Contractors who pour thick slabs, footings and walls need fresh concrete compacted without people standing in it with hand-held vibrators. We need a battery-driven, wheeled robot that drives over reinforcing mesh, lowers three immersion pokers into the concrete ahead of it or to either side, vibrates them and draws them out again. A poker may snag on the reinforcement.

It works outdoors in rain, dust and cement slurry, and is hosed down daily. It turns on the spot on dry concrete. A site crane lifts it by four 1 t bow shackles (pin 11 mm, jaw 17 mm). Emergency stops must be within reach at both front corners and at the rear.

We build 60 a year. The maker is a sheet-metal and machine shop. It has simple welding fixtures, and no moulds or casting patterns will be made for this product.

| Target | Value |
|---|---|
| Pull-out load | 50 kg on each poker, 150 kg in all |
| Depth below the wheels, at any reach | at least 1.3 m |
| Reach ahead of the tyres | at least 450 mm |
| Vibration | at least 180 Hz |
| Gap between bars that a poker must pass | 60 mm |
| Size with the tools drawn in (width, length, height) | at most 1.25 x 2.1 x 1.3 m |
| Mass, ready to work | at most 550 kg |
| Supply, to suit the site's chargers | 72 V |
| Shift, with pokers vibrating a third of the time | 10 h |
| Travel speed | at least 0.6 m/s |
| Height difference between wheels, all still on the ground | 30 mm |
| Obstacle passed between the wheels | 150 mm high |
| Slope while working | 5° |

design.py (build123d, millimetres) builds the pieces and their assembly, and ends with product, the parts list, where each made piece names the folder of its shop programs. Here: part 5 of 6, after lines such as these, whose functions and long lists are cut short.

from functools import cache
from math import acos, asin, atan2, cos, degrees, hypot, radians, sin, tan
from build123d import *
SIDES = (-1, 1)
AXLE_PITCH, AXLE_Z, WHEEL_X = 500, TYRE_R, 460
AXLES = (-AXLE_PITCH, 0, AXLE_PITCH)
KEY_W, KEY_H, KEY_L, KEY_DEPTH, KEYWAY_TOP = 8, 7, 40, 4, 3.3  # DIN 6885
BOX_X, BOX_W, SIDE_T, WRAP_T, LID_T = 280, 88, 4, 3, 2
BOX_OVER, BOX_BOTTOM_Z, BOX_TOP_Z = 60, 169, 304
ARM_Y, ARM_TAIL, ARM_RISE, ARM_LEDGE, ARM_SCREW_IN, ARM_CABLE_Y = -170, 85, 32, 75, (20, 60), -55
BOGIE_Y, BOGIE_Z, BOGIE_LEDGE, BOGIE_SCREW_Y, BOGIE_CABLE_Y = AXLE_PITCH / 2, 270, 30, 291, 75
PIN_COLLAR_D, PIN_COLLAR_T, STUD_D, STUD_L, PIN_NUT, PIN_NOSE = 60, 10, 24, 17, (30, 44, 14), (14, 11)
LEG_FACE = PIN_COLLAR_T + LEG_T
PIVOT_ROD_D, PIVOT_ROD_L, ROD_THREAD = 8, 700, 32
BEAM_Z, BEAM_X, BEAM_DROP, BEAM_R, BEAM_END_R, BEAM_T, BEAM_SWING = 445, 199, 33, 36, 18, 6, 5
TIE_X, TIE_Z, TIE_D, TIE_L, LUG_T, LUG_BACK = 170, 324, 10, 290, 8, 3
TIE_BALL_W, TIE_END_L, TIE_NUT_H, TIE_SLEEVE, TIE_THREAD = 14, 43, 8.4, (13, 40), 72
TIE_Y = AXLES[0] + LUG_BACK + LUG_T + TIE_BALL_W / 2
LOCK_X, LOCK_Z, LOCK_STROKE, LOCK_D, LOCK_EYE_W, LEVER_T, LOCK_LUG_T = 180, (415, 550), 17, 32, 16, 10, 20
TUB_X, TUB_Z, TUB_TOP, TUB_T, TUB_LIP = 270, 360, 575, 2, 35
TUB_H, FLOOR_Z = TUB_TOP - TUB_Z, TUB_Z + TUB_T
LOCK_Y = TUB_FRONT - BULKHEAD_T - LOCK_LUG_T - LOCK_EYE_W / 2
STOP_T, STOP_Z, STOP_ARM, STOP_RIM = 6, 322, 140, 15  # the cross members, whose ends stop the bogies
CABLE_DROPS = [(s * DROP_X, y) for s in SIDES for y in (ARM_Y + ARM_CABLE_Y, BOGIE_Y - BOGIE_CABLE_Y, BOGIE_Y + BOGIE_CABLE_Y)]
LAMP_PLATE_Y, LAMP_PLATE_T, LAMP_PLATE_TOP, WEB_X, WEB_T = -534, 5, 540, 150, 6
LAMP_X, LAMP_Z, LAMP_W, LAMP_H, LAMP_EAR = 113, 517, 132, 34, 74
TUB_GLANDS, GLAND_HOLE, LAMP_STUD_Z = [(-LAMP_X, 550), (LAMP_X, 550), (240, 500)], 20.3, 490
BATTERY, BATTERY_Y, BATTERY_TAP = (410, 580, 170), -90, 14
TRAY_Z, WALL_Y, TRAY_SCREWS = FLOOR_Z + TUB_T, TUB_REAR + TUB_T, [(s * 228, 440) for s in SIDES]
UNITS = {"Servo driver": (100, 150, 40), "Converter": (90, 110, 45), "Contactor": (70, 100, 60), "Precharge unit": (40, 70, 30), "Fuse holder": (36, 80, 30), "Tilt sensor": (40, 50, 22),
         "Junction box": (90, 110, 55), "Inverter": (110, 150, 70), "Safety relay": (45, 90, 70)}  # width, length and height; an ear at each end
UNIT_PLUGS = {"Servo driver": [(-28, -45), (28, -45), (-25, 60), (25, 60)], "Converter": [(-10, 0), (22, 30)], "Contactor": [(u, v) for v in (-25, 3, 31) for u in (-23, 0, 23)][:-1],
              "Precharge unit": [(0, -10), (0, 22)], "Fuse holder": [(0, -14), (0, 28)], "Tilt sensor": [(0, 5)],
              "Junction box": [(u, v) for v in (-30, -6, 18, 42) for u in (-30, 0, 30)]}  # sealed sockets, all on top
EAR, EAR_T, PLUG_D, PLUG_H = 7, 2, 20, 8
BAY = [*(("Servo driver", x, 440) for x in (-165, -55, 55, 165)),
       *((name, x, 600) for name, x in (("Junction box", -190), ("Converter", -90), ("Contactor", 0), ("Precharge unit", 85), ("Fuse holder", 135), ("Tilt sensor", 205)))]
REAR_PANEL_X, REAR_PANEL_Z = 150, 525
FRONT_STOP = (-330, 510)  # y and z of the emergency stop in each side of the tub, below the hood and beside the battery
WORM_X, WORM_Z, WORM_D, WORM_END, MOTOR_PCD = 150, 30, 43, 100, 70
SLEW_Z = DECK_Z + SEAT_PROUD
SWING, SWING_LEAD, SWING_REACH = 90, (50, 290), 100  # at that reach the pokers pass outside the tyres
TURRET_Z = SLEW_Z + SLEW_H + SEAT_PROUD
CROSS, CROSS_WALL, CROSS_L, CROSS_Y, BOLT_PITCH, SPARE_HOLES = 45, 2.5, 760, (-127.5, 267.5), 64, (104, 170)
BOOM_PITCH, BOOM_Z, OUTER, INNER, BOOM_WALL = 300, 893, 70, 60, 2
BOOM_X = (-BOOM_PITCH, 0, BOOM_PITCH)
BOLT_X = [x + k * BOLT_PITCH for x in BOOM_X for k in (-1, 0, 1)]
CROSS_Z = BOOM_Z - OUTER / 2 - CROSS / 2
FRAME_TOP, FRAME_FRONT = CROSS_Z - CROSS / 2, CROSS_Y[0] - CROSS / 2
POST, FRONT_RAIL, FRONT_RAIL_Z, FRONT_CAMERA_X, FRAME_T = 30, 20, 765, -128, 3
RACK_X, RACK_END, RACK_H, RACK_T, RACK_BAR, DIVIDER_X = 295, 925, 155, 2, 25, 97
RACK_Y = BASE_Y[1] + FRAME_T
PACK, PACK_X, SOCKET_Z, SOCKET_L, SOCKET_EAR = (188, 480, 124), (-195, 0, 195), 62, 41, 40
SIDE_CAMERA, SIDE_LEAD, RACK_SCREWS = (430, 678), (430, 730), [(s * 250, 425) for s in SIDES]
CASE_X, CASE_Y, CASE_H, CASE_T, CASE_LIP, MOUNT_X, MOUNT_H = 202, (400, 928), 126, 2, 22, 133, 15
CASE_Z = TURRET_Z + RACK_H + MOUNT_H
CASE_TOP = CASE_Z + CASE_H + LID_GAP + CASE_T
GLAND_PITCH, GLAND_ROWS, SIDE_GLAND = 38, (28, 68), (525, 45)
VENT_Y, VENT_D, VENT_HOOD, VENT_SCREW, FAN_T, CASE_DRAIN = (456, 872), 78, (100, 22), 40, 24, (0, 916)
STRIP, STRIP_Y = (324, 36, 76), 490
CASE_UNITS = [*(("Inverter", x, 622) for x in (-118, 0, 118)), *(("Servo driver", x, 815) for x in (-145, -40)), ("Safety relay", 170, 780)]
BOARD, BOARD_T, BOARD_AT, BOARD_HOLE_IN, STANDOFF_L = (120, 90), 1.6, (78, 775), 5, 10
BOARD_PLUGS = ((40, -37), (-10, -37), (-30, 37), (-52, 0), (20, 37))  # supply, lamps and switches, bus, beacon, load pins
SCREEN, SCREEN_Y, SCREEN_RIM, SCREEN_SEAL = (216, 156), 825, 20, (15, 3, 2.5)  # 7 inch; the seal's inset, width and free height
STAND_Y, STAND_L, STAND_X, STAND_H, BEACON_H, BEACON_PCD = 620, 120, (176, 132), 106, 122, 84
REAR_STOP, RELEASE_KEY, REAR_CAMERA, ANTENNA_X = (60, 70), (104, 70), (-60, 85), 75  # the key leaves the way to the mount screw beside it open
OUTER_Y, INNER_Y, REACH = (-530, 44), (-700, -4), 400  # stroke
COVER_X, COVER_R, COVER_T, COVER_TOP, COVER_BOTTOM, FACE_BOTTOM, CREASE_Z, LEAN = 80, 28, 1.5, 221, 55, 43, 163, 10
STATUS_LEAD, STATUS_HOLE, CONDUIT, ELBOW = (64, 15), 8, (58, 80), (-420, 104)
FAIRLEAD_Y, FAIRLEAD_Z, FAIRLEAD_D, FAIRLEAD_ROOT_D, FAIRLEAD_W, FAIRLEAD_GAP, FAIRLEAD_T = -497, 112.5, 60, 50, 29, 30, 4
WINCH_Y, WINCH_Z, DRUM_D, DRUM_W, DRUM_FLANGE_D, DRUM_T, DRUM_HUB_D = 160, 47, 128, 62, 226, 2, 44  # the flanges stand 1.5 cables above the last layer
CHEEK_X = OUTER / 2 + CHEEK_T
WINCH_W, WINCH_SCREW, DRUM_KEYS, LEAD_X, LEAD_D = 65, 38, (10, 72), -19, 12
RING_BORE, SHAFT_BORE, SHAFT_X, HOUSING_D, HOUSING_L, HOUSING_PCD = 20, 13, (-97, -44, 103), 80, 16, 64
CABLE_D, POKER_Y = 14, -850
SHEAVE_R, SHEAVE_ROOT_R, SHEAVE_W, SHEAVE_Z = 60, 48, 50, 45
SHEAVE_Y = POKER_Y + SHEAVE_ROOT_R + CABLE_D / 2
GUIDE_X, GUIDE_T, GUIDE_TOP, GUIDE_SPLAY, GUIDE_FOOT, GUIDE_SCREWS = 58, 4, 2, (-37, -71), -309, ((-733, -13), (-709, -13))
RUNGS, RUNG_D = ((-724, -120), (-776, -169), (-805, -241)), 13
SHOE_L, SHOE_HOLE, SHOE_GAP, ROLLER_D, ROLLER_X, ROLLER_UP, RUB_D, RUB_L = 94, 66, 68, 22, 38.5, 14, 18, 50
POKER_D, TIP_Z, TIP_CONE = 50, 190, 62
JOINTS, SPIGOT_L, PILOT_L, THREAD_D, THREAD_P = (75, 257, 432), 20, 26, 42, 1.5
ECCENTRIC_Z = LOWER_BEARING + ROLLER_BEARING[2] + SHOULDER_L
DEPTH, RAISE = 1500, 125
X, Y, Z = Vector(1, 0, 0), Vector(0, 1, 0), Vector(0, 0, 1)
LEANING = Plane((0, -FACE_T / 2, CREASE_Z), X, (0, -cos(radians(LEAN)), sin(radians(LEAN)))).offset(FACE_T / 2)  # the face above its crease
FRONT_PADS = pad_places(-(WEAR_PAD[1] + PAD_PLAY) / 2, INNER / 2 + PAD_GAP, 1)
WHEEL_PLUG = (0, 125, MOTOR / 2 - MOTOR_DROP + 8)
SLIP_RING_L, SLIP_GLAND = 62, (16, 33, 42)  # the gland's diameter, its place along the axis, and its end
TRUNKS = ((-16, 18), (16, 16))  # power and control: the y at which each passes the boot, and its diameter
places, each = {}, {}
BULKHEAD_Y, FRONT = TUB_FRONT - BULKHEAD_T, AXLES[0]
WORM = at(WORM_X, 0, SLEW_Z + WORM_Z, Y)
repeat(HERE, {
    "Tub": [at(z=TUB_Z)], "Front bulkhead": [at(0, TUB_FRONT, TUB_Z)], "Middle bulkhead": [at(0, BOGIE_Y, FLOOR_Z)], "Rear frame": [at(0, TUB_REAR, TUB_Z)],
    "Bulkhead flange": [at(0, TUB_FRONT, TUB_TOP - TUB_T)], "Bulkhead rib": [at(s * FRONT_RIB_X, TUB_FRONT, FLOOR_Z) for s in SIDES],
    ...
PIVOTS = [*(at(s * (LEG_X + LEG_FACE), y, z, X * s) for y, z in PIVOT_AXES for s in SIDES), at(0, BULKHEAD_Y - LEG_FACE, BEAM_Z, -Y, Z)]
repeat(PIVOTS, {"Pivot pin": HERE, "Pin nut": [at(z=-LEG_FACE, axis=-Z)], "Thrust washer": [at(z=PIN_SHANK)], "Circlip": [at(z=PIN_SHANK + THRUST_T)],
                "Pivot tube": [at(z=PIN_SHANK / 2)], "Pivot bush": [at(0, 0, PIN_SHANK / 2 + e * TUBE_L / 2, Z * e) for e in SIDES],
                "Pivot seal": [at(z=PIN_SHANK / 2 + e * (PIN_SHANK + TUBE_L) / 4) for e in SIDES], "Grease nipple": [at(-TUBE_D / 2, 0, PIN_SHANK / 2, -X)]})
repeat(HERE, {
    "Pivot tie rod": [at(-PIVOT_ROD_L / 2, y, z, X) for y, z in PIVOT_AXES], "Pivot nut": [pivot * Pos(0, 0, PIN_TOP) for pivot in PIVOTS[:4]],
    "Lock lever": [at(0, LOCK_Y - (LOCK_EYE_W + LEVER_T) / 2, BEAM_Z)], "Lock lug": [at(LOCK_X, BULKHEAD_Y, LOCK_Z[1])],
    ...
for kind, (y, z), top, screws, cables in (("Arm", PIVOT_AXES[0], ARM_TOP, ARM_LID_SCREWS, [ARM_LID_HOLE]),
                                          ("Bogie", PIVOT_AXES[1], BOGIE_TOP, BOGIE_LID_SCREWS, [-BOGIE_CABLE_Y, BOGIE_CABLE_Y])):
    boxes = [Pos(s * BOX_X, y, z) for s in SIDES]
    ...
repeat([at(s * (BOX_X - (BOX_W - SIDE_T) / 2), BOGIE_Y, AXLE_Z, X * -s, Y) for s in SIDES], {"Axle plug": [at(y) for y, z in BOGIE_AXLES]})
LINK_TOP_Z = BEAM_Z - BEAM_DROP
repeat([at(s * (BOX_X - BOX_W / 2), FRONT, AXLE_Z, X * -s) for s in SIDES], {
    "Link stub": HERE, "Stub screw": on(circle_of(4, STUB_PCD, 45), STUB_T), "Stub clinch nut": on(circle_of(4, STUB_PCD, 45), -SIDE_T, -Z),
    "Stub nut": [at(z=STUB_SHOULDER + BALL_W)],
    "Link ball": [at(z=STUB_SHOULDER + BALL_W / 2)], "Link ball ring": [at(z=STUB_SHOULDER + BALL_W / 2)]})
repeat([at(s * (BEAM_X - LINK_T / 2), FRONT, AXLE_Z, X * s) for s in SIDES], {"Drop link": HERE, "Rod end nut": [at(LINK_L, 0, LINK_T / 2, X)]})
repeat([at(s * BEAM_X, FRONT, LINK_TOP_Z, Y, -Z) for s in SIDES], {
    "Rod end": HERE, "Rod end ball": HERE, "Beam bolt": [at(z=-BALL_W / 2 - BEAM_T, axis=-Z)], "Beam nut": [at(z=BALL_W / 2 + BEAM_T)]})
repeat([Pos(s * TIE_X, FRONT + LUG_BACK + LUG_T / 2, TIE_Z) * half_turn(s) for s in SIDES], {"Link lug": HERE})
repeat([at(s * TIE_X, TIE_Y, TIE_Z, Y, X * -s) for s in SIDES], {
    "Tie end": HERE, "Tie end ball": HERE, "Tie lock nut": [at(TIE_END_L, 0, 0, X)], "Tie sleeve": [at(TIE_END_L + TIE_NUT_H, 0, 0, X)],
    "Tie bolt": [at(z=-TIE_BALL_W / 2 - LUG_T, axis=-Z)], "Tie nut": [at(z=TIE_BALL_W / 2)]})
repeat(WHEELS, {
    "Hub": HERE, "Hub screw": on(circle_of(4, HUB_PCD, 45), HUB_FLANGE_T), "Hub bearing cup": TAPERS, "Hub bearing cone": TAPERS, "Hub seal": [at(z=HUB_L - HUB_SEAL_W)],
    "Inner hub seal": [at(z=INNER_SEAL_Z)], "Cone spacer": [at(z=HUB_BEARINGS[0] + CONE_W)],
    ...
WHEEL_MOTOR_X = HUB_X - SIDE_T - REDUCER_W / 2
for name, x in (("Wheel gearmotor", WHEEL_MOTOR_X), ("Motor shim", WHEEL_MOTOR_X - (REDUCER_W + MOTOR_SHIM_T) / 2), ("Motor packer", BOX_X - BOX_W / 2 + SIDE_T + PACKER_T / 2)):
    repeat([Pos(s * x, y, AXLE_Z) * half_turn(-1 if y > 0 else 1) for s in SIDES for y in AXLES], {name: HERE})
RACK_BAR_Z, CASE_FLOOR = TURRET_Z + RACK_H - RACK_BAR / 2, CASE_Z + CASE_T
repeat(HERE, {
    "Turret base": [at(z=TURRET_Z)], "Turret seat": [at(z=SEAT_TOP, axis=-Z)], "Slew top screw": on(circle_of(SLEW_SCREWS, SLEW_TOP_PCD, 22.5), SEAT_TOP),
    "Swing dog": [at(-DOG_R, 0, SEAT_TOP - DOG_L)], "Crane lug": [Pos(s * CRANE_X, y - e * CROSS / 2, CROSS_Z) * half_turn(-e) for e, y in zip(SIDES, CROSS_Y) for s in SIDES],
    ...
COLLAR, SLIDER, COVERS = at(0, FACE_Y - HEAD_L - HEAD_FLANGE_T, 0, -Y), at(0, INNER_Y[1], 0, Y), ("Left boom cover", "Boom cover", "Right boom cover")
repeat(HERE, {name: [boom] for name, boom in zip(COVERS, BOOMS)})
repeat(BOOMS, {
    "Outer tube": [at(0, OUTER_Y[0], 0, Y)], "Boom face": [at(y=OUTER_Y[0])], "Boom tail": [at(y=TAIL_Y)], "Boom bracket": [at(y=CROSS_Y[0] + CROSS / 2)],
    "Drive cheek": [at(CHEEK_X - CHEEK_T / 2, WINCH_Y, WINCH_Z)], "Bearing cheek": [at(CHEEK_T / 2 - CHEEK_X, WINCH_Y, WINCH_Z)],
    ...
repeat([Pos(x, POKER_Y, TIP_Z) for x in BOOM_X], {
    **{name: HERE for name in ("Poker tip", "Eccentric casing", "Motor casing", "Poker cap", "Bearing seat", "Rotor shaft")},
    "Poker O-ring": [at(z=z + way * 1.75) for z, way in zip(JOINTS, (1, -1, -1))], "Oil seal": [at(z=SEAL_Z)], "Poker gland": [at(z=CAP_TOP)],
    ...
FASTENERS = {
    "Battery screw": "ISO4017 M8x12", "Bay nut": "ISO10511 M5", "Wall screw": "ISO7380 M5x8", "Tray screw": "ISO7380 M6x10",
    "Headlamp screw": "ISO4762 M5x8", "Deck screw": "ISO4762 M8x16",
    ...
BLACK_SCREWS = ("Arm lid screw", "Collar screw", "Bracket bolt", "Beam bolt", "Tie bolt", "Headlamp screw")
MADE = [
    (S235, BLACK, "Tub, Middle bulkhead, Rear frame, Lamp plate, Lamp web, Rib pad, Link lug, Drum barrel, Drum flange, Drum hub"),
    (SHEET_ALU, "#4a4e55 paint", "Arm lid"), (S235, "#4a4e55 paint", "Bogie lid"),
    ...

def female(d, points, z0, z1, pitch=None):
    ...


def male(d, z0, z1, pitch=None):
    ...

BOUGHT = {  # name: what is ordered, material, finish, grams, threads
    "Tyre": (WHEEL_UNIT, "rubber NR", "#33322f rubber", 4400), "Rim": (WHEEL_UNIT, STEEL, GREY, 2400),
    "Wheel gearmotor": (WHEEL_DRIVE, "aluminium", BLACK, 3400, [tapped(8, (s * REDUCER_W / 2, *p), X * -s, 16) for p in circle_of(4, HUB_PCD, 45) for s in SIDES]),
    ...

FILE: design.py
PLANNED = {  # threads on made pieces
    "Pivot tie rod": male(8, 0, ROD_THREAD) + male(8, PIVOT_ROD_L, PIVOT_ROD_L - ROD_THREAD),
    "Link tie rod": male(TIE_D, 0, TIE_THREAD) + male(TIE_D, TIE_L, TIE_L - TIE_THREAD),
    "Pivot pin": male(STUD_D, 1 - LEG_FACE, -LEG_FACE - STUD_L, 1.5),
    "Poker tip": male(THREAD_D, JOINTS[0] + 3.5, JOINTS[0] + 15, THREAD_P),
    "Eccentric casing": female(THREAD_D, [(0, 0)], JOINTS[0] + 3.5, JOINTS[0] + 16.5, THREAD_P) + female(THREAD_D, [(0, 0)], JOINTS[1] - 3.5, JOINTS[1] - 16.5, THREAD_P),
    "Motor casing": male(THREAD_D, JOINTS[1] - 3.5, JOINTS[1] - 15, THREAD_P) + female(THREAD_D, [(0, 0)], JOINTS[2] - 3.5, JOINTS[2] - 16.5, THREAD_P),
    "Poker cap": male(THREAD_D, JOINTS[2] - 3.5, JOINTS[2] - 15, THREAD_P),
}


def pieces():
    listed = {name: {"folder": "rung" if name.endswith("rung") else name.lower().replace(" ", "_"), "material": material, "finish": finish}
              for material, finish, names in MADE for name in names.split(", ")}
    for name, threads in PLANNED.items():
        listed[name]["threads"] = threads
    listed |= {name: dict(zip(("bought", "material", "finish", "grams", "threads"), data)) for name, data in BOUGHT.items()}
    listed["Circlip"]["flexible"] = listed["Snap ring"]["flexible"] = listed["Top circlip"]["flexible"] = True
    return listed | {name: {"bought": standard, **({"finish": "blackened steel"} if name in BLACK_SCREWS else {})} for name, standard in FASTENERS.items()}


# ---------------------------------------------------------------- bodies, joins and joints

def of(names, k=0):
    """The copies of the named pieces in sub-assembly k. "Name:2" is only the second of them."""
    found = []
    for name, _, only in (item.partition(":") for item in names.split(", ")):
        found += [f"{name}-{k * each[name] + i}" for i in (map(int, only) if only else range(1, each[name] + 1))]
    return found


def joined(how, k, *pairs):
    """Joins of one kind: each pair is one piece's copy and those joined to it, or two rows of equal length."""
    joins = []
    for first, second in pairs:
        a, b = of(first, k), of(second, k)
        joins += [[u, v, how] for u, v in zip(a * len(b) if len(a) == 1 else a, b)]
    return joins


HANDS, ROWS, BOOM_NAMES = ("left", "right"), ("front", "middle", "rear"), ("left", "middle", "right")
WHEEL_NAMES = [f"{hand} {row} wheel" for hand in HANDS for row in ROWS]
CARRIERS = [f"{hand} {'arm' if row == 'front' else 'bogie'}" for hand in HANDS for row in ROWS]
HUB_SET = "Hub, Hub screw, Hub bearing cup, Hub seal, Inner hub seal, Wheel gearmotor, Motor packer, Motor shim, Reducer screw"
PIVOT_SET = "Pivot tube, Pivot bush, Pivot seal, Grease nipple"
TURRET_FRAME = ("Turret base, Turret seat, Swing dog, Base rib, Turret side, Post, Front rail, Sill, Brace, Cross beam, Beam sleeve, Crane lug, Rack wall, Wall clinch nut, Rack tray, "
                "Rack corner, Rack screw, Rack nut, Camera grommet, Rack divider, Rack bar, Rivet nut, Trunk boot")
BOOM_SET = ("Outer tube, Boom face, Boom tail, Boom bracket, Drive cheek, Bearing cheek, Cover tab, Actuator boss, Face clinch nut, Status clinch nut, "
            "Bracket bolt, Bracket nut, Tail bolt, Tail nut, Cover screw, Slide head, Head flange, Wear pad:1234, Pad shim:1234, Collar plate, Scraper, "
            "Fairlead lug, Fairlead sleeve, Fairlead bolt, Fairlead nut, "
            "Cover elbow, Elbow nut, Conduit gland, Conduit nut, Status lamp, Status lens, Status screw, Status grommet, Wiper holder, Wiper, Holder screw, Slide collar, Collar screw, Actuator, "
            "Rear eye screw, Bearing housing, Drum bearing outer, Slip ring, Housing screw, Winch gearmotor, Winch screw, Guard band, Guard plate, Guard screw")


def bodies():
    found = {"chassis": of("Tub"), "swing worm": of("Slew worm, Swing gearmotor shaft"),
             "balance beam": of("Beam plate, Lock lever, Lock screw:1") + of(PIVOT_SET, 4) + [c for s in (0, 1) for c in of("Rod end ball, Beam bolt, Beam nut", s)],
             "lock cylinder": of("Lock cylinder"), "lock rod": of("Lock rod"),
             "link tie": of("Link tie rod") + [c for s in (0, 1) for c in of("Tie end, Tie lock nut, Tie sleeve", s)],
             "turret": of(f"Slew ring, Slew top screw, {TURRET_FRAME}, Pack socket, Socket screw, Poker pack, Pack screw, Camera, Camera nut, Box mount, Mount screw, Control box, "
                          "Gland plate, Stop plate, Lid ledge, Lip rivet nut, Ledge rivet nut, Lid gasket, Screen nut, Beacon nut, "
                          "Box clinch nut, Box gland, Box gland nut, Terminal strip, Inverter, Safety relay, Servo driver:56, Unit screw, IO board, Board standoff, Board screw, Control lid, "
                          "Control lid screw, Beacon stand, Stand end, Beacon, Beacon dome, Beacon screw, Controller, Screen seal, Controller screw, Stop button:123, Release key, Panel nut:3459, "
                          f"Camera gland, Trunk gland, Trunk gland nut, Filter fan, Outlet filter, Vent screw, Box drain, Antenna, Antenna nut, {', '.join(COVERS)}")
             + [c for k in range(3) for c in of(BOOM_SET, k)]}
    for s, hand in enumerate(HANDS):
        for n, kind in enumerate(("Arm", "Bogie")):
            found[f"{hand} {kind.lower()}"] = (of(", ".join(f"{kind} {part}" for part in ("wrap", "outer side", "inner side", "lid", "lid screw", "clinch nut", "grommet")), s)
                                               + of(PIVOT_SET, 2 * n + s))
        found[f"{hand} arm"] += of("Link stub, Stub screw, Stub clinch nut, Stub nut, Link ball", s)
        found[f"{hand} bogie"] += of("Axle plug", s)
        found[f"{hand} link"] = of("Drop link, Link ball ring, Rod end, Rod end nut, Link lug, Tie end ball, Tie bolt, Tie nut", s)
    for k, (wheel, carrier) in enumerate(zip(WHEEL_NAMES, CARRIERS)):
        found[carrier] += of(HUB_SET, k)
        found[wheel] = of("Axle, Axle key, Hub bearing cone, Cone spacer, Cone shim, Wheel flange, Axle nut, Wheel gearmotor output, Tyre, Rim, Wheel bolt", k)
    for k, boom in enumerate(BOOM_NAMES):
        found[f"{boom} nose"] = of("Inner tube, Slider, Slider pin, Wear pad:5678, Rod boss, Actuator rod, Rod eye screw, Left nose cheek, Right nose cheek, Nose front, Nose cover, Nose screw, "
                                   "Nose clinch nut, Sheave spacer, Sheave sleeve, Sheave bearing inner, Load pin, Pin keeper, Keeper screw, Keeper clinch nut, Top switch, Switch nut, "
                                   "Left guide bar, Right guide bar, Guide screw, Lamp clamp bar, Pad shim:5678, "
                                   "Shoe, Shoe bell, Shoe lug, Rub bar, Roller bolt, Roller nut, Lamp rung, Middle rung, Lower rung, Rung screw, Line lamp, Line lamp lens, Lamp clamp screw", k)
        found[f"{boom} drum"] = of("Drum barrel, Drum flange, Drum hub, Drum shaft, Drum key, Drum set screw, Anchor weld nut, Cable clamp, Clamp screw, Drum gland, Lead bush, "
                                   "Drum bearing inner, Slip ring rotor, Winch gearmotor output", k)
        found[f"{boom} sheave"], found[f"{boom} fairlead"] = of("Sheave, Sheave bearing outer", k), of("Fairlead roller", k)
        found |= {f"{boom} shoe roller {i}": of(f"Shoe roller:{i}", k) for i in (1, 2)}
        found[f"{boom} poker"] = of("Poker tip, Eccentric casing, Motor casing, Poker cap, Bearing seat, Poker O-ring, Oil seal, Poker gland, Main bearing outer, Top bearing outer, "
                                    "Top circlip, Upper bearing outer, Poker stator, Core sleeve, Motor socket, Motor plug, Cable stop", k)
        found[f"{boom} eccentric"] = of("Rotor shaft, Main bearing inner, Upper bearing inner, Seal sleeve, Snap ring, Top bearing inner, Shim, Rotor nut, Poker rotor", k)
    return found


def joins():
    """Welds are MAG fillets, and TIG on aluminium; the weld nuts are projection welded. Every screw without a lock nut goes in with thread locker,
    the pokers' casings with thread sealant."""
    found = joined("weld", 0, ("Tub", "Front bulkhead, Bulkhead flange, Bulkhead rib, Middle bulkhead, Rear frame, Rail, Cross member, Rib pad, Long leg, Short leg:12"),
                   ("Front bulkhead", "Bulkhead flange, Bulkhead rib"), ("Bulkhead flange", "Bulkhead rib"), ("Rail", "Long leg"), ("Rail", "Short leg:12"),
                   ("Rail:1122", "Cross member:1212"), ("Deck", "Deck rib, Deck seat, Swing stop"), ("Deck seat", "Deck rib"), ("Deck rib", "Swing stop"),
                   ("Turret base", "Base rib, Turret seat"), ("Turret seat", "Base rib"), ("Base rib:1122", "Turret side:1212"), ("Cross beam:1122", "Crane lug"),
                   ("Front bulkhead", "Short leg:3, Lamp web, Lock lug"), ("Lamp plate", "Lamp web"), ("Hood crown", "Hood skirt"), ("Front shroud, Rear shroud", "Shroud end"),
                   ("Turret base", "Turret side, Post, Sill, Rack wall"), ("Front rail", "Post"), ("Turret side", "Brace"), ("Cross beam:1", "Turret side, Post, Brace"),
                   ("Cross beam:2", "Turret side"), ("Rack wall", "Turret side, Rack tray, Rack divider, Rack bar:1"), ("Rack tray", "Rack divider, Rack bar"), ("Rack bar:2", "Rack divider"),
                   ("Control box", "Gland plate, Stop plate"), ("Gland plate, Stop plate", "Lid ledge"), ("Beacon stand", "Stand end"), ("Control lid", "Beacon stand, Stand end"))
    found += joined("press", 0, ("Rail:1122", "Rail plug"), ("Tub", "Floor grommet, Tub clinch nut, Tub drain"), ("Control box", "Board standoff, Box clinch nut, Box drain"),
                    ("Turret seat", "Trunk boot, Swing dog"), ("Front bulkhead", "Access plug"), ("Rear wall", "Hatch clinch nut, Tray clinch nut, Bay stud"), ("Rear frame", "Frame clinch nut"),
                    ("Rack tray", "Camera grommet"), ("Rack wall", "Wall clinch nut"), ("Control lid", "Screen nut"), ("Beacon stand", "Beacon nut"))
    found += joined("press", 0, ("Slew worm", "Swing gearmotor shaft"))  # a close sliding fit that drives by its flat
    found += joined("crimp", 0, ("Rack bar:1212222", "Rivet nut"), ("Control box", "Lip rivet nut"), ("Lid ledge:11112222", "Ledge rivet nut"))
    found += joined("glue", 0, ("Control box", "Lid gasket"), ("Headlamp", "Headlamp lens"), ("Beacon", "Beacon dome"))  # every lamp is bought with its lens bonded in
    found += [[f"Cross beam-{1 + k // len(BOLT_X)}", sleeve, "weld"] for k, sleeve in enumerate(of("Beam sleeve"))]
    found += [[nut, "Tub-1", "weld"] for nut in of("Lip weld nut")]
    found += [[plate, "Pivot tube-5", "weld"] for plate in of("Beam plate, Lock lever")]
    for k, leg_ in enumerate(of("Long leg, Short leg")):
        found += [[leg_, *of("Pivot pin", k), "press"], *joined("press", k, ("Pivot tube", "Pivot bush"))]
    for s in (0, 1):
        for n, kind in enumerate(("Arm", "Bogie")):
            sides = f"{kind} outer side, {kind} inner side"
            found += joined("weld", s, (f"{kind} wrap", sides)) + [[side, *of("Pivot tube", 2 * n + s), "weld"] for side in of(sides, s)]
            found += joined("press", s, (f"{kind} lid", f"{kind} grommet"), (f"{kind} wrap", f"{kind} clinch nut"))
        found += joined("weld", s, ("Drop link", "Link lug")) + joined("press", s, ("Drop link", "Link ball ring"), ("Arm inner side", "Stub clinch nut"), ("Bogie inner side", "Axle plug"))
    # The reducers' hollow outputs are keyed transition fits, which a puller frees
    for k in range(6):
        found += joined("press", k, ("Hub", "Hub bearing cup, Hub seal, Inner hub seal"), ("Axle", "Hub bearing cone, Axle key, Wheel gearmotor output"))
    for k in range(3):
        found += joined("weld", k, ("Outer tube", "Boom face, Boom bracket, Drive cheek, Bearing cheek"), ("Bearing cheek", "Actuator boss"),
                        ("Boom tail", "Drive cheek, Bearing cheek, Cover tab:34"), ("Boom face", "Cover tab:12, Fairlead lug, Slide head"), ("Slide head", "Head flange"),
                        ("Guard band:2", "Guard band:1, Guard plate"),
                        ("Inner tube", "Left nose cheek, Right nose cheek"), ("Rod boss", "Left nose cheek, Right nose cheek"),
                        ("Nose front", "Left nose cheek, Right nose cheek"),
                        ("Drum barrel", "Drum flange"), ("Drum hub", "Drum flange"), ("Drum flange:1", "Anchor weld nut"),
                        ("Shoe", "Left guide bar, Right guide bar, Shoe lug, Shoe bell"), ("Shoe lug", "Rub bar"))
        found += joined("press", k, ("Slider pin", "Inner tube"), ("Boom face", "Status grommet, Face clinch nut, Status clinch nut"),
                        ("Left nose cheek", "Nose clinch nut:12, Keeper clinch nut"), ("Right nose cheek", "Nose clinch nut:34"), ("Bearing housing", "Drum bearing outer"),
                        ("Drum shaft", "Drum key, Lead bush, Drum bearing inner, Winch gearmotor output"), ("Sheave", "Sheave bearing outer"),
                        ("Eccentric casing", "Main bearing outer, Upper bearing outer"), ("Motor casing", "Oil seal, Poker stator"),
                        ("Bearing seat", "Top bearing outer"), ("Rotor shaft", "Main bearing inner, Upper bearing inner, Seal sleeve, Poker rotor"))
        found += joined("glue", k, ("Drum shaft", "Slip ring rotor"), ("Motor casing", "Bearing seat"))  # retaining compound
        found += joined("glue", k, ("Bearing seat", "Core sleeve, Motor socket"), ("Status lamp", "Status lens"), ("Line lamp", "Line lamp lens"))  # potting resin
        found += joined("glue", k, ("Collar plate", "Scraper"), ("Inner tube", "Slider")) + joined("clamp", k, ("Line lamp", "Lamp rung"))
    return found


def joint(name, kind, on_body, moves, point, axis, span=None, **more):
    return {"name": name, "type": kind, "on": on_body, "moves": moves, "at": list(point), "axis": list(axis), **({"range": list(span)} if span else {}), **more}


# A bogie's lid meets the far edge of its stop
STOP_REACH = (STOP_ARM + STOP_T / 2, STOP_Z - BOGIE_Z)
BOGIE_SWING = degrees(atan2(*STOP_REACH[::-1]) - asin((BOX_TOP_Z + LID_T - BOGIE_Z) / hypot(*STOP_REACH)))

# The drum pays out the boom's stroke as well as the depth, and two turns stay on it
LAYER_TURNS, FIRST_LAYER_R = (4, 2.25), (DRUM_D + CABLE_D) / 2
CABLE_R = FIRST_LAYER_R + CABLE_D
PAY_OUT = TIP_Z + DEPTH + REACH
WINCH_TURN = 360 * LAYER_TURNS[1] + degrees((PAY_OUT - radians(360 * LAYER_TURNS[1]) * CABLE_R) / FIRST_LAYER_R)
PER_DEGREE = PAY_OUT / WINCH_TURN  # the mean of both layers


def every(kind, value):
    return {f"{boom} {kind}": value for boom in BOOM_NAMES}

def joints():
    """The booms run out before the turret swings. The suspension moves only on uneven ground, and the beam only while its lock's valve is open.
    A boom that runs out lifts its poker by as much, so the controller pays out its winch with it, and holds pay-out less reach between -RAISE and the depth."""
    found = [joint("swing", "hinge", "chassis", "turret", (0, 0, TURRET_Z), Z, (-SWING, SWING), after=every("reach", SWING_REACH)),
             joint("swing worm", "hinge", "chassis", "swing worm", WORM.position, Y),
             joint("balance", "hinge", "chassis", "balance beam", (0, FRONT, BEAM_Z), Y, (-BEAM_SWING, BEAM_SWING), holds_by=of("Lock cylinder, Lock rod")),
             joint("lock swivel", "hinge", "chassis", "lock cylinder", (LOCK_X, LOCK_Y, LOCK_Z[1]), Y),
             joint("lock", "slide", "lock cylinder", "lock rod", (LOCK_X, LOCK_Y, LOCK_Z[0]), Z)]
    for s, hand in zip(SIDES, HANDS):
        found += [joint(f"{hand} arm", "hinge", "chassis", f"{hand} arm", (s * BOX_X, ARM_Y, AXLE_Z), X),
                  joint(f"{hand} bogie", "hinge", "chassis", f"{hand} bogie", (s * BOX_X, BOGIE_Y, BOGIE_Z), X, (-BOGIE_SWING, BOGIE_SWING), holds_by="load"),
                  joint(f"{hand} link", "ball", "balance beam", f"{hand} link", (s * BEAM_X, FRONT, LINK_TOP_Z), Y)]
    found.append(joint("link tie", "ball", "left link", "link tie", (-TIE_X, TIE_Y, TIE_Z), Y))
    found += [joint(wheel, "hinge", carrier, wheel, place.position, X) for wheel, carrier, place in zip(WHEEL_NAMES, CARRIERS, places["Tyre"])]
    for x, boom in zip(BOOM_X, BOOM_NAMES):
        nose = f"{boom} nose"
        found += [joint(f"{boom} reach", "slide", "turret", nose, (x, OUTER_Y[0], BOOM_Z), -Y, (0, REACH), after={f"{boom} winch": (REACH - RAISE) / PER_DEGREE}),
                  joint(f"{boom} winch", "hinge", "turret", f"{boom} drum", (x, WINCH_Y, BOOM_Z + WINCH_Z), X, (-RAISE / PER_DEGREE, WINCH_TURN)),
                  joint(f"{boom} fairlead", "hinge", "turret", f"{boom} fairlead", (x, FAIRLEAD_Y, BOOM_Z + FAIRLEAD_Z), X),
                  joint(f"{boom} sheave", "hinge", nose, f"{boom} sheave", (x, SHEAVE_Y, BOOM_Z + SHEAVE_Z), X),
                  *(joint(f"{boom} shoe roller {i}", "hinge", nose, f"{boom} shoe roller {i}", (x + s * ROLLER_X, POKER_Y, BOOM_Z + GUIDE_FOOT + ROLLER_UP), Y)
                    for i, s in zip((1, 2), SIDES)),
                  joint(f"{boom} lift", "cord", nose, f"{boom} poker", (x, POKER_Y, BOOM_Z + SHEAVE_Z), -Z, (-RAISE, PAY_OUT)),
                  joint(f"{boom} eccentric", "hinge", f"{boom} poker", f"{boom} eccentric", (x, POKER_Y, TIP_Z + ECCENTRIC_Z), Z)]
    return found


def drives():
    """A 400 W servo gives 1.27 N m, 3.8 at peak, at 3000 rpm; the ratings allow for each gearing's losses. 
    At rated load a winch needs 48 N m, and an actuator 1500 N at full reach, most of it friction in the slide. The winches' clutches slip at 710 to 850 N of
    cable pull, so that three snagged pokers put at most 2000 N m about the tyres, against the 2200 that the robot's weight gives."""
    found = [{"joint": wheel, "by": of("Wheel gearmotor, Wheel gearmotor output", k), "rated": 108, "peak": 200, "speed": 180, "brake": True} for k, wheel in enumerate(WHEEL_NAMES)]
    found.append({"joint": "swing", "by": of("Swing gearmotor, Swing gearmotor shaft"), "rated": 700, "peak": 1500, "speed": 11, "brake": True})
    for k, boom in enumerate(BOOM_NAMES):
        found += [{"joint": f"{boom} reach", "by": of("Actuator, Actuator rod", k), "rated": 3000, "peak": 3000, "speed": 10},
                  {"joint": f"{boom} winch", "by": of("Winch gearmotor, Winch gearmotor output", k), "rated": 58, "peak": 60, "speed": 225, "brake": True, "with": f"{boom} reach"},
                  {"joint": f"{boom} eccentric", "by": of("Poker stator, Poker rotor", k), "rated": 0.6, "peak": 1.2, "speed": 72000}]
    return found


# ---------------------------------------------------------------- order of assembly

def put(names, k=0, way=None, travel=None, **more):
    """A step for each copy. A screw, nut or other piece comes along its own z unless way says otherwise."""
    steps = []
    for copy in of(names, k):
        name, _, number = copy.rpartition("-")
        place = places[name][int(number) - 1]
        along = way or (place * Pos(0, 0, 1)).position - place.position
        steps.append({"put": [copy], **(more or {"from": [round(v, 4) for v in along], "travel": travel or way_out(name)})})
    return steps


def way_out(name):
    standard = FASTENERS.get(name, "")
    return int(standard.rpartition("x")[2]) + 5 if standard[:7] in ("ISO4762", "ISO7380", "ISO4017", "ISO4026") else 30


def together(names, k, way, travel):
    return [{"put": of(names, k), "from": list(way), "travel": travel}]


def first(names, k=0):
    return [{"put": of(names, k)}]


def group(name, steps, way=None, travel=None, path=None):
    """Built aside, then brought in as one."""
    return [{"group": name, "steps": steps}, {"put": [f"@{name}"], **({"path": [list(move) for move in path]} if path else {"from": list(way), "travel": travel} if way else {})}]


def nutted(plate, nuts, k, way, travel=30):
    """A plate that gets its nuts before it is welded in."""
    return group(f"{of(plate, k)[0]} with nuts", first(plate, k) + put(nuts, k, travel=15), way, travel)


def bushed(k):
    return put("Pivot bush", k, travel=30) + put("Pivot seal:1", k, -pivot_way(k), 10) + put("Pivot seal:2", k, travel=10) + put("Grease nipple", k, travel=8)


def pivot_way(k):
    return (PIVOTS[k] * Pos(0, 0, 1)).position - PIVOTS[k].position


def hung(name, steps, k):
    """The pin goes into its leg, and the arm, bogie or beam slides over it."""
    return put("Pivot pin", k, travel=160) + put("Pin nut", k, travel=35) + group(name, steps, pivot_way(k), 160) + put("Thrust washer, Circlip", k, travel=15)


def box_steps(kind, s, pivot, wheels):
    """Each axle is pressed in with the reducer's sleeve on an anvil, so that no force goes through its bearings. Link stub or plug then shuts the anvil's hole."""
    out = X * SIDES[s]
    steps = first(f"{kind} wrap", s) + put(f"{kind} clinch nut", s) + put(f"{kind} outer side", s, out, 20)
    steps += nutted("Arm inner side", "Stub clinch nut", s, -out) if kind == "Arm" else put("Bogie inner side", s, -out, 20)
    steps += put("Pivot tube", pivot, out, 110) + bushed(pivot)
    for k in wheels:
        back = -1 if k % 3 == 2 else 1
        steps += [{"put": of("Wheel gearmotor, Wheel gearmotor output", k), "path": [list(-out), [0, back * (ARM_LEDGE if kind == "Arm" else 22), 0], [0, 0, 180]]}]
        hub = (first("Hub", k) + together("Hub bearing cup:1, Hub bearing cone:1", k, -out, 40) + put("Inner hub seal", k, -out) + put("Axle", k, -out, 170)
               + put("Cone spacer, Cone shim", k, out, 140) + together("Hub bearing cup:2, Hub bearing cone:2", k, out, 110)
               + put("Axle key", k, path=[[0, 0, KEY_DEPTH + 0.5], list(out * 12), [0, 0, 60]]) + put("Hub seal", k, out, 90))
        steps += group(f"hub {k + 1}", hub, out, 100) + put("Hub screw", k) + put("Motor packer, Motor shim", k, path=[[0, back * 85, 0], [0, 0, 180]])
        steps += put("Reducer screw", k) + put("Wheel flange", k, out, 95) + put("Axle nut", k, travel=40)
    steps += put("Link stub, Stub screw" if kind == "Arm" else "Axle plug", s)
    return steps + group(f"{kind} lid {s + 1}", first(f"{kind} lid", s) + put(f"{kind} grommet", s, Z, 15), Z, 30) + put(f"{kind} lid screw", s)


def chassis_steps():
    frame = (first("Tub") + put("Middle bulkhead", 0, Y, 460) + put("Tub clinch nut, Lip weld nut") + put("Bulkhead flange, Bulkhead rib", 0, -Y, 50)
             + [step for pair, inward in (("12", X), ("34", -X)) for step in put(f"Rib pad:{pair}", path=[list(inward * 3), [0, 0, -50], list(inward * 60), [0, 0, 120]])]
             + put("Rail", 0, -Z, 80) + put("Cross member, Long leg, Short leg:12", 0, -Z, 180) + put("Front bulkhead, Short leg:3, Lock lug, Lamp web, Lamp plate", 0, -Y, 60)
             + nutted("Rear frame", "Frame clinch nut", 0, Y))
    steps = group("chassis frame", frame) + put("Rail plug:13") + put("Rail plug:24", path=[[0, 17, 0], [0, 0, -70]]) + put("Tub gland:123")
    steps += put("Tub gland nut:123", path=[[0, 50, 0], [-40, 0, 0], [0, 0, 100]]) + put("Floor grommet, Tub drain", 0, -Z, 15)
    steps += put("Stop button:45, Panel nut:67", travel=50)
    for s, hand in enumerate(HANDS):
        steps += hung(f"{hand} arm", box_steps("Arm", s, s, [3 * s]), s) + hung(f"{hand} bogie", box_steps("Bogie", s, 2 + s, [3 * s + 1, 3 * s + 2]), 2 + s)
    steps += put("Pivot tie rod", 0, X, 720) + put("Pivot nut")
    beam = first("Pivot tube", 4) + put("Beam plate:1", 0, -Y, 60) + put("Beam plate:2, Lock lever", 0, Y, 60) + bushed(4)
    steps += hung("balance beam", beam, 4) + [{"put": of("Lock cylinder, Lock rod"), "path": [[28, 0, 0], [0, -10, 0], [0, 0, 200]]}]
    steps += put("Lock screw", travel=60) + put("Access plug", travel=15)
    for s, hand in enumerate(HANDS):
        inward = X * -SIDES[s]
        link = (first("Drop link", s) + put("Link lug", s, inward, 20) + together("Link ball ring, Link ball", s, inward, 30)
                + put("Rod end nut", s) + together("Rod end, Rod end ball", s, Z, 50))
        steps += group(f"{hand} link", link, path=[inward * 55, Z * -100]) + put("Stub nut", s) + put("Beam nut", s, -inward, 40) + put("Beam bolt", s)
    tie = first("Link tie rod") + [step for s in (0, 1) for step in put("Tie sleeve, Tie lock nut", s, X * SIDES[s], 80) + together("Tie end, Tie end ball", s, X * SIDES[s], 30)]
    steps += group("link tie", tie, -Z, 60) + [step for s in (0, 1) for step in put("Tie bolt, Tie nut", s)]
    for k in range(6):
        steps += together("Tyre, Rim", k, X * SIDES[k // 3], 160) + put("Wheel bolt", k)
    steps += [step for i in (1, 2) for step in together(f"Headlamp:{i}, Headlamp lens:{i}", 0, -Y, 40)] + put("Headlamp screw")
    slew = (first("Slew housing, Slew ring, Slew worm") + together("Swing gearmotor, Swing gearmotor shaft", 0, Y, 60) + put("Swing motor screw")
            + group("ribbed deck", first("Deck") + put("Deck rib", 0, -Z) + put("Deck seat, Swing stop", 0, Z, 40), -Z, 90) + put("Slew foot screw, Tub gland:4, Tub gland nut:4"))
    drawer = (first("Rear wall") + put("Hatch clinch nut, Tray clinch nut") + put("Bay stud", 0, -Z)
              + put("Servo driver:1234, Junction box, Converter, Contactor, Precharge unit, Fuse holder, Tilt sensor", 0, Z, 240) + put("Bay nut")
              + put("Main switch, Charge socket, Stop button:6", travel=60) + put("Panel nut:128", travel=45) + put("Rear hatch", 0, Y) + put("Hatch screw"))
    steps += group("deck", slew, Z, 60) + put("Deck screw, Rib screw, Lifting eye") + put("Battery", 0, Y, 1100) + put("Battery screw")
    return steps + group("drawer", drawer, Y, 360) + put("Wall screw, Tray screw, Front lid, Rear lid, Tub lid screw")


def cover_steps():
    """Shroud and hood go on last, as they come off first for service."""
    steps = group("front shroud", first("Front shroud") + put("Shroud end:1", 0, -Y, 20), path=[Z * 3, Y * -200, X * 900])
    steps += group("rear shroud", first("Rear shroud") + put("Shroud end:2", 0, Y, 20), Y, 950) + put("Shroud screw")
    return steps + group("hood", first("Hood skirt") + put("Hood crown"), Z, 100) + put("Hood screw")


def poker_steps(k):
    """The upper bearing comes apart, so that the shaft goes in complete with its lower bearing. The oil seal passes over the rotor."""
    shaft = (first("Rotor shaft", k) + put("Upper bearing inner, Seal sleeve, Snap ring, Poker rotor", k, Z, 200)
             + together("Main bearing outer, Main bearing inner", k, -Z, 50) + put("Shim, Rotor nut", k, -Z, 50))
    motor = first("Motor casing", k) + put("Oil seal, Poker O-ring:2", k, -Z) + put("Poker stator", k, Z, 160)
    seat = first("Bearing seat", k) + together("Top bearing outer, Top bearing inner", k, Z, 30) + put("Top circlip, Core sleeve", k, Z, 20)
    return (first("Eccentric casing", k) + put("Upper bearing outer", k, Z, 60) + group(f"shaft {k + 1}", shaft, -Z, 340)
            + group(f"tip {k + 1}", first("Poker tip", k) + put("Poker O-ring:1", k), -Z, 40) + group(f"motor {k + 1}", motor, Z, 190)
            + group(f"top bearing {k + 1}", seat, Z, 60) + together("Motor socket, Motor plug", k, Z, 30)
            + group(f"cap {k + 1}", first("Poker cap", k) + put("Poker O-ring:3", k, -Z) + put("Cable stop", k, travel=110) + put("Poker gland", k), Z, 50))


def boom_steps(k):
    n = k + 1
    frame = (first("Outer tube", k) + put("Boom bracket", k, -Z, 50) + nutted("Boom face", "Face clinch nut, Status clinch nut", k, -Y)
             + put("Drive cheek", k, X) + put("Bearing cheek, Actuator boss", k, -X) + put("Boom tail, Cover tab:12, Fairlead lug", k, Y) + put("Cover tab:34, Slide head, Head flange", k, -Y))
    sheave = (first("Sheave", k) + together("Sheave bearing outer:1, Sheave bearing inner:1", k, -X, 30) + put("Sheave sleeve", k, X, 60)
              + together("Sheave bearing outer:2, Sheave bearing inner:2", k, X, 30) + put("Sheave spacer", k))
    guide = (first("Shoe", k) + put("Shoe bell", k, -Z, 15) + put("Shoe lug, Rub bar, Left guide bar, Right guide bar", k, Z, 40) + put("Shoe roller", k, Z, 40) + put("Roller bolt, Roller nut", k)
             + group(f"line lamp {n}", first("Lamp rung", k) + together("Line lamp, Line lamp lens", k, X, 90) + put("Lamp clamp bar, Lamp clamp screw", k), Y, 80)
             + put("Middle rung, Lower rung", k, -Y, 100) + put("Rung screw", k))
    nose = (first("Inner tube", k) + nutted("Left nose cheek", "Nose clinch nut:12, Keeper clinch nut", k, -X) + nutted("Right nose cheek", "Nose clinch nut:34", k, X)
            + put("Rod boss", k, -X, 90) + put("Nose front", k) + group(f"collar plate {n}", first("Collar plate", k) + put("Scraper", k), Y, 660) + put("Slide collar", k, Y, 640)
            + put("Slider", k, Y, 70) + put("Slider pin", k, X, 70) + put("Pad shim:5678, Wear pad:5678", k, travel=15)
            + [step for i, pad in enumerate(FRONT_PADS, 1) for step in put(f"Wear pad:{i}, Pad shim:{i}", k, (COLLAR * pad).position - (COLLAR * pad * Pos(0, 0, 1)).position, 15)]
            + group(f"sheave {n}", sheave, Z, 120) + put("Load pin", k, travel=85) + put("Pin keeper", k, Z, 15)
            + put("Keeper screw, Nose cover, Nose screw, Top switch, Switch nut:1", k) + put("Switch nut:2", k, path=[[-20, 0, 0], [0, 0, -50]]))
    drum = (first("Drum hub", k) + nutted("Drum flange:1", "Anchor weld nut", k, -X) + put("Drum barrel, Drum flange:2", k, X, 80) + put("Cable clamp", k, path=[[10, 0, 0], [0, 60, 0]])
            + put("Clamp screw", k))
    cover = first(COVERS[k]) + put("Cover elbow, Elbow nut", k) + (put(f"Stop button:{1 + k // 2}, Panel nut:{3 + k // 2}", travel=50) if k != 1 else [])
    return (group(f"boom frame {n}", frame) + group(f"nose {n}", nose, -Y, 700) + put("Collar screw", k)
            + group(f"fairlead {n}", first("Fairlead roller", k) + put("Fairlead sleeve", k, travel=40), Y, 60) + put("Fairlead bolt, Fairlead nut", k)
            + together("Actuator, Actuator rod", k, -X, 60) + put("Rod eye screw, Rear eye screw", k) + group(f"drum {n}", drum, Z, 260)
            + group(f"drum shaft {n}", first("Drum shaft", k) + put("Drum key", k, Z, 15), X, 150) + put("Drum set screw, Lead bush, Drum gland", k, travel=90)
            + together("Winch gearmotor, Winch gearmotor output", k, X, 80) + put("Winch screw", k) + put("Bearing housing", k, travel=70)
            + together("Drum bearing outer, Drum bearing inner", k, -X, 60) + together("Slip ring, Slip ring rotor", k, -X, 50) + put("Housing screw", k)
            + put("Conduit gland, Conduit nut, Status grommet, Wiper, Wiper holder, Holder screw", k) + together("Status lamp, Status lens", k, LEANING.z_dir, 30) + put("Status screw", k)
            + group(f"cover {n}", cover, LEANING.y_dir, 180) + put("Cover screw", k)
            + group(f"guard {n}", first("Guard plate", k) + put("Guard band:21", k, -X), X, 90) + put("Guard screw", k)
            + group(f"guide {n}", guide, -Z, 60) + put("Guide screw", k) + group(f"poker {n}", poker_steps(k), -Z, 200))


def turret_steps():
    frame = (first("Turret base") + put("Turret seat, Base rib, Post, Front rail, Turret side, Brace", 0, Z, 180) + put("Sill", 0, -Y) + put("Cross beam", 0, Z, 60) + put("Beam sleeve", 0, -Y, 60)
             + put("Crane lug", 0, Z, 50) + put("Swing dog", travel=50) + nutted("Rack wall", "Wall clinch nut", 0, Y) + put("Rack tray", 0, Y) + put("Rack divider, Rack bar", 0, Z, 170))
    steps = group("turret frame", frame, Z, 60) + put("Slew top screw, Trunk boot, Rivet nut, Pack socket, Socket screw") + put("Camera:123, Camera nut:123", travel=40)
    steps += put("Rack corner", 0, -Y, 60) + put("Rack screw, Rack nut, Camera grommet")
    for k in range(3):
        steps += group(f"boom {k + 1}", boom_steps(k), Z, 400) + put("Bracket bolt, Tail bolt", k) + put("Bracket nut", k, travel=80)
        steps += put("Tail nut:1", k, path=[[0, -20, 0], *([[0, 0, -60], [200, 0, 0]] if k == 2 else [[-60, 0, 0], [0, 0, 320]])])
        steps += put("Tail nut:2", k, path=[[0, -65, 0], [0, 0, -12], [400 - BOOM_X[k], 0, 0]])
    case = (first("Control box") + put("Box clinch nut") + put("Gland plate", 0, -Y) + put("Stop plate", 0, Y) + put("Lid ledge, Lip rivet nut, Ledge rivet nut")
            + put("Board standoff, Box drain", 0, -Z) + put("Box gland, Camera gland, Trunk gland, Box gland nut, Trunk gland nut, Filter fan, Outlet filter") + put("Vent screw", travel=40)
            + put("Stop button:3, Release key, Panel nut:59, Camera:4, Camera nut:4", travel=50) + put("Servo driver:5", path=[[0, 0, 20], [20, 0, 0], [0, 0, 120]])
            + put("Safety relay", path=[[0, 0, 20], [-20, 0, 0], [0, 0, 120]]) + put("Terminal strip, Inverter, Servo driver:6, IO board", 0, Z, 140) + put("Unit screw, Board screw, Lid gasket"))
    lid = (first("Control lid") + put("Screen nut") + nutted("Beacon stand", "Beacon nut", 0, Z) + put("Stand end", 0, Z, 120)
           + together("Beacon, Beacon dome", 0, Z, 30) + put("Beacon screw, Antenna, Antenna nut") + together("Controller, Screen seal", 0, Z, 50) + put("Controller screw"))
    steps += put("Box mount") + group("control box", case, Z, 60) + put("Mount screw", travel=130)
    steps += group("control lid", lid, Z, 60) + put("Control lid screw")
    return steps + put("Poker pack", 0, Y, 540) + put("Pack screw")


# ---------------------------------------------------------------- cables

BEND, GREY_CABLE, RED, ORANGE = 3.5, "#a4a8ae rubber", "#b3241c rubber", "#e06a14 rubber"


def cable(d, *runs, finish="black rubber", radius=None, bend=BEND):
    """A cable by its corners. A body's name stands before the corners that it carries. Each corner is an arc of bend diameters, or of radius where that fits."""
    spots, body = [], None
    for item in runs:
        body, spots = (item, spots) if isinstance(item, str) else (body, [*spots, (body, Vector(item))])
    legs = [b[1] - a[1] for a, b in zip(spots, spots[1:])]
    through = [(*spots[0], legs[0].normalized())]
    for k, (body, spot) in enumerate(spots[1:-1]):
        before, after = legs[k].normalized(), legs[k + 1].normalized()
        half = acos(before.dot(after)) / 2
        reach = max(bend * d * tan(half), min((radius or 0) * tan(half), legs[k].length / 2, legs[k + 1].length / 2))
        apex = spot + (after - before).normalized() * (reach * tan(half / 2))
        through += [(body, spot - before * reach, before), *[(body, apex, (before + after).normalized())] * (half > 0.4), (body, spot + after * reach, after)]
    through.append((*spots[-1], legs[-1].normalized()))
    return drawn(d, [a for a, b in zip(through, through[1:]) if (b[1] - a[1]).length > 1] + through[-1:], finish)


def drawn(d, through, finish):
    return {"d": d, "finish": finish, "through": [[body, [round(v, 2) for v in spot], [round(v, 3) for v in way]] for body, spot, way in through]}


def plug(name, socket_, k=0):
    """The top of one socket of a unit in the tub."""
    x, y = [spot for kind, *spot in BAY if kind == name][k]
    return Vector(x, y, TRAY_Z + UNITS[name][2] + PLUG_H) + Vector(UNIT_PLUGS[name][socket_])


def over(spot, z):
    return Vector(spot.X, spot.Y, z)


def arch(d, a, b, z, finish="black rubber"):
    return cable(d, "chassis", a, over(a, z), over(b, z), b, finish=finish)


def chassis_cables():
    plug_y, plug_z, ledge_y, ledge_z = BATTERY_Y + BATTERY[1] / 2 + 22, FLOOR_Z + 90, 372, TRAY_Z + 28
    switch_y, swing_z, battery_top = WALL_Y + TUB_T - 45, SLEW_Z + WORM_Z, FLOOR_Z + BATTERY[2]
    box, relay, fuse, converter, precharge = ([plug(name, i) for i in range(len(UNIT_PLUGS[name]))] for name in ("Junction box", "Contactor", "Fuse holder", "Converter", "Precharge unit"))
    drivers = [[plug("Servo driver", i, k) for i in range(4)] for k in range(4)]
    found = [cable(10, "chassis", (45, plug_y, plug_z), (45, 340, plug_z), (fuse[0].X, 520, plug_z + 8), over(fuse[0], plug_z + 8), fuse[0], finish=RED),
             cable(10, "chassis", fuse[1], over(fuse[1], 470), (REAR_PANEL_X - 2, switch_y + 10, REAR_PANEL_Z - 9), finish=RED),
             cable(10, "chassis", (REAR_PANEL_X, switch_y, REAR_PANEL_Z), (REAR_PANEL_X, 598, REAR_PANEL_Z), over(relay[4], REAR_PANEL_Z), relay[4], finish=RED),
             cable(10, "chassis", (0, plug_y, plug_z + 8), (0, 440, plug_z + 8), over(relay[1], 475), relay[1]),
             cable(8, "chassis", (-REAR_PANEL_X, switch_y + 10, REAR_PANEL_Z), (-REAR_PANEL_X, 560, REAR_PANEL_Z), (-45, 420, plug_z), (-45, plug_y, plug_z), finish=ORANGE),
             arch(10, relay[0], drivers[1][3], 468, RED), arch(10, relay[2], drivers[2][2], 468, RED), arch(8, drivers[1][2], drivers[0][3], 440, RED), arch(8, drivers[2][3], drivers[3][2], 440, RED),
             arch(8, relay[3], converter[1], 460, RED), arch(8, converter[0], box[5], 455), arch(10, relay[6], box[8], 480, RED), arch(5, relay[7], box[10], 492),
             arch(5, relay[5], precharge[0], 450, RED), arch(5, precharge[1], box[9], 500), arch(5, box[0], drivers[0][0], 445), arch(5, plug("Tilt sensor", 0), drivers[3][1], 432),
             *(arch(5, a[1], b[0], 430) for a, b in zip(drivers, drivers[1:])),
             cable(8, "chassis", (113, 250, swing_z), (113, SWING_LEAD[1], swing_z), (*SWING_LEAD, swing_z), (*SWING_LEAD, 500), (75, ledge_y, 500), (75, ledge_y, ledge_z), finish=ORANGE)]

    # The two front stops are wired in series; their lead unplugs at the junction box, so that the drawer comes out
    stop_y, stop_z = FRONT_STOP
    found += [cable(5, "chassis", (250, stop_y, stop_z + 10), (250, stop_y, 562), (-250, stop_y, 562), (-250, stop_y, stop_z + 10)),
              cable(5, "chassis", (-238, stop_y + 10, stop_z), (-238, stop_y + 50, stop_z), (-225, stop_y + 100, 500), (-225, 380, 500), (-207, 590, 500), over(box[7], 500), box[7]),
              arch(5, Vector(0, switch_y + 12, REAR_PANEL_Z - 10), box[11], 468)]

    # The trunks lie loose from the battery's side to their glands, with a bight in the turret: 0.9 m take the swing, at 100 degrees a metre
    (power_y, power_d), (control_y, control_d) = TRUNKS
    low = battery_top + power_d / 2 + 1
    found += [cable(power_d, "chassis", box[1], over(box[1], 528), (-218, 400, 528), (-218, power_y, low), (0, power_y, low),
                    "turret", (0, power_y, 745), (135, power_y, 745), (135, 150, 740), (GLAND_PITCH, 317, 723), *to_strip(1, 0, 317)),
              cable(control_d, "chassis", box[2], over(box[2], low - 0.5), (-196, 400, low - 0.5), (-196, control_y, low - 0.5), (0, control_y, low - 0.5),
                    "turret", (0, control_y, 742), (-130, control_y, 742), (-130, 170, 742), (-20, 312, 745), *to_strip(1, 1, 322))]
    for s in SIDES:
        ways = ([(s * 12 - 80, ledge_y, ledge_z), (s * 12 - 80, ledge_y, 480), (s * 225, 310, 480), (s * 225, -150, 480)],
                [(s * 170, ledge_y, ledge_z), (s * 170, ledge_y, 450), (s * 228, 290, 450), (s * 228, 235, 450)], [(s * 200, ledge_y, ledge_z), (s * 200, ledge_y, 425)])
        for way, (x, y), axle, carrier in zip(ways, CABLE_DROPS[3 * (s > 0):], AXLES, CARRIERS[3 * (s > 0):]):
            end = (s * WHEEL_MOTOR_X, axle + WHEEL_PLUG[1] * (-1 if axle > 0 else 1), AXLE_Z + WHEEL_PLUG[2])
            found.append(cable(8, "chassis", *way, (x, y, way[-1][2]), carrier, (x, y, end[2]), end))
    (valve_x, valve_z), (gland_x, gland_z) = (LOCK_X + 20, LOCK_Z[1] - 48), TUB_GLANDS[2]
    starts = [*([(x, LAMP_PLATE_Y, LAMP_Z), (x, -480, LAMP_Z), (x, -462, z), (x, -360, z)] for x, z in TUB_GLANDS[:2]),
              ["lock cylinder", (valve_x - 3, LOCK_Y - 11, valve_z), "chassis", (valve_x - 3, -485, valve_z), (gland_x, -485, gland_z), (gland_x, -380, gland_z), (gland_x, -340, 545), (180, -310, 545)]]
    for k, (start, end) in enumerate(zip(starts, (box[3], box[4], box[6]))):
        lane, z = 20 + 9 * k, battery_top + 4.5
        found.append(cable(6, "chassis", *start, (lane, -220, z), (lane, 400 + 12 * k, z), (-130, end.Y, 508 + 7 * k), over(end, 508 + 7 * k), end))
    return found


def to_strip(column, row, y):
    """From y ahead of the control box, through one gland, to the terminal strip."""
    x, z = column * GLAND_PITCH, CASE_Z + GLAND_ROWS[row]
    return [(x, y, z), (x, STRIP_Y - STRIP[1] / 2, z)]


def from_strip(column, row, y):
    return to_strip(column, row, y)[::-1]


def turret_cables():
    low, pack_z, top, high = CASE_Z + GLAND_ROWS[0], TURRET_Z + SOCKET_Z, CASE_FLOOR + STRIP[2], CASE_Z + CASE_H - 14
    board_z, side_y, side_z, stop_z = CASE_Z + STANDOFF_L + BOARD_T, SIDE_GLAND[0], CASE_Z + SIDE_GLAND[1], CASE_Z + REAR_STOP[1]
    found = [cable(10, "turret", (x, RACK_Y, pack_z), (x, 352, pack_z), *[(x, 320, low)] * bool(x), *to_strip(column, 0, 352), finish=RED) for x, column in zip(PACK_X, (-4, 0, 4))]
    found.append(cable(6, "turret", (FRONT_CAMERA_X, FRAME_FRONT + 37, FRONT_RAIL_Z), (FRONT_CAMERA_X, -60, FRONT_RAIL_Z), (-GLAND_PITCH, 350, FRONT_RAIL_Z), *to_strip(-1, 0, 350)))
    for s in SIDES:
        found += [cable(6, "turret", (s * (RACK_X + 22), SIDE_CAMERA[0], SIDE_CAMERA[1] + 12), (s * (RACK_X + 30), *SIDE_LEAD), (s * 241, *SIDE_LEAD), (s * 241, 438, 775), (s * 241, 438, side_z),
                        (s * 241, side_y, side_z), (s * 178, side_y, side_z), (s * 150, STRIP_Y + STRIP[1] / 2, side_z)),
                  cable(4, "turret", (s * (CASE_X - FAN_T), VENT_Y[0] + 10, CASE_Z + CASE_H / 2), (s * STRIP[0] / 2, STRIP_Y - 10, CASE_Z + CASE_H / 2))]
    for name, x, y in CASE_UNITS:
        front, ledge, x = y - UNITS[name][1] / 2, CASE_FLOOR + UNITS[name][2] - 12, x if name == "Inverter" else min(x - 10, 155)
        if name == "Inverter":
            found += [cable(d, "turret", (x + u, STRIP_Y + STRIP[1] / 2, low), (x + u, front, low), finish=colour) for u, d, colour in ((-30, 10, RED), (0, 5, "black rubber"), (30, 10, ORANGE))]
        else:
            found.append(cable(8, "turret", (x, STRIP_Y, top), (x, STRIP_Y, high), (x, front + 7, high), (x, front + 7, ledge)))
    power, lamps, bus, beacon, loads = (Vector(*BOARD_AT, board_z) + Vector(*spot) for spot in BOARD_PLUGS)
    found += [cable(6, "turret", (spot.X, STRIP_Y, top), (spot.X, STRIP_Y, high), over(spot, high), spot) for spot in (power, lamps, loads)]
    screen_y, radio_z, (_, relay_x, relay_y) = SCREEN_Y - SCREEN[1] / 2 + SCREEN_RIM, CASE_TOP + STAND_H - 12, CASE_UNITS[-1]
    return found + [cable(6, "turret", (20, STRIP_Y, top), (20, STRIP_Y, high), (20, screen_y, high)), cable(5, "turret", bus, over(bus, CASE_TOP - 30)),
                    cable(5, "turret", beacon, over(beacon, 912), (0, STAND_Y, 912), (0, STAND_Y, CASE_TOP + STAND_H)),
                    cable(4, "turret", (-ANTENNA_X, STAND_Y, radio_z), (-ANTENNA_X, STAND_Y, high), (-ANTENNA_X, screen_y, high)),
                    cable(4, "turret", (ANTENNA_X, STAND_Y, radio_z), (ANTENNA_X, STAND_Y, 920), (relay_x, relay_y, 920), (relay_x, relay_y, CASE_FLOOR + UNITS["Safety relay"][2])),
                    cable(5, "turret", (REAR_STOP[0], CASE_Y[1] + CASE_T - 45, stop_z), (REAR_STOP[0], 860, stop_z), (relay_x - UNITS["Safety relay"][0] / 2, 815, stop_z - 10)),
                    cable(5, "turret", (RELEASE_KEY[0], CASE_Y[1] + CASE_T - 45, stop_z), (RELEASE_KEY[0], 862, stop_z), (relay_x - 10, relay_y + UNITS["Safety relay"][1] / 2, stop_z - 10)),
                    cable(5, "turret", (REAR_CAMERA[0], CASE_Y[1] + CASE_T - 32, CASE_Z + REAR_CAMERA[1]), (REAR_CAMERA[0], 880, CASE_Z + REAR_CAMERA[1] - 4), (REAR_CAMERA[0], 840, 890),
                          (REAR_CAMERA[0], 835, CASE_TOP - 30))]

def feeds(x, k):
    """The four leads from the control box to one boom: elbow, slip ring, winch motor, and the loop to the line lamp. They keep clear of the crane lugs.
    The loops are spiral cables, drawn by their outside, and the left two hang tied together"""
    lane, low, drum_z = CROSS_Z + CROSS / 2 + 9, CASE_Z + GLAND_ROWS[0], BOOM_Z + WINCH_Z
    elbow = [(x - COVER_X - 14, ELBOW[0], 880), (x - COVER_X - 14, ELBOW[0], BOOM_Z + ELBOW[1] - 42)]
    ring_x, motor = x - CHEEK_X - HOUSING_L - SLIP_GLAND[1], x + CHEEK_X + WINCH_W / 2
    slip = [(ring_x, WINCH_Y + 80, drum_z), (ring_x, WINCH_Y + SLIP_GLAND[2], drum_z)]
    lamp = [f"{BOOM_NAMES[k]} nose", (x, RUNGS[0][0] + 70, BOOM_Z + RUNGS[0][1] - 16), (x, RUNGS[0][0] + 23, BOOM_Z + RUNGS[0][1] - 16)]
    to_elbow = ([*from_strip(-4, 1, 345), (-177, 285, lane + 13), (-177, -70, lane + 13), (-195, -190, lane), (-300, -200, 795), (x - COVER_X - 14, -320, 810)],
                [*from_strip(-1, 1, 355), (-104, 300, lane), (-104, -300, lane)], [*from_strip(2, 1, 345), (126, 290, lane), (126, -200, lane)])[k]
    to_ring = ([*from_strip(-2, 0, 320), (ring_x, 320, low)], [*from_strip(0, 1, 350), (ring_x, 312, 915)], [*from_strip(3, 1, 350), (ring_x, 300, 915)])[k]
    column = (-3, 2, 3)[k]
    to_motor = [*from_strip(column, 0, 336), *[(motor, 336, low)] * (k != 1), (motor, 336, 778), (motor, WINCH_Y - 130, 778), (motor, WINCH_Y - 130, drum_z - 22)]
    loop = ([*from_strip(-3, 1, 350), (-175, 285, lane), (-175, -170, lane), (-172, -380, 715), (-164, -610, 545), (-245, -625, 690)],
            [*from_strip(-2, 1, 350), (-122, 296, lane), (-122, -70, lane), (-162, -170, lane), (-159, -380, 715), (-151, -610, 560), (-60, -625, 690)],
            [*from_strip(4, 1, 340), (178, 280, lane), (178, -100, lane), (235, -180, lane), (262, -420, 710), (280, -600, 530), (300, -625, 680)])[k]
    return [cable(10, "turret", *to_elbow, *elbow), cable(10, "turret", *to_ring, *slip), cable(10, "turret", *to_motor), cable(12, "turret", *loop, *lamp, radius=50)]
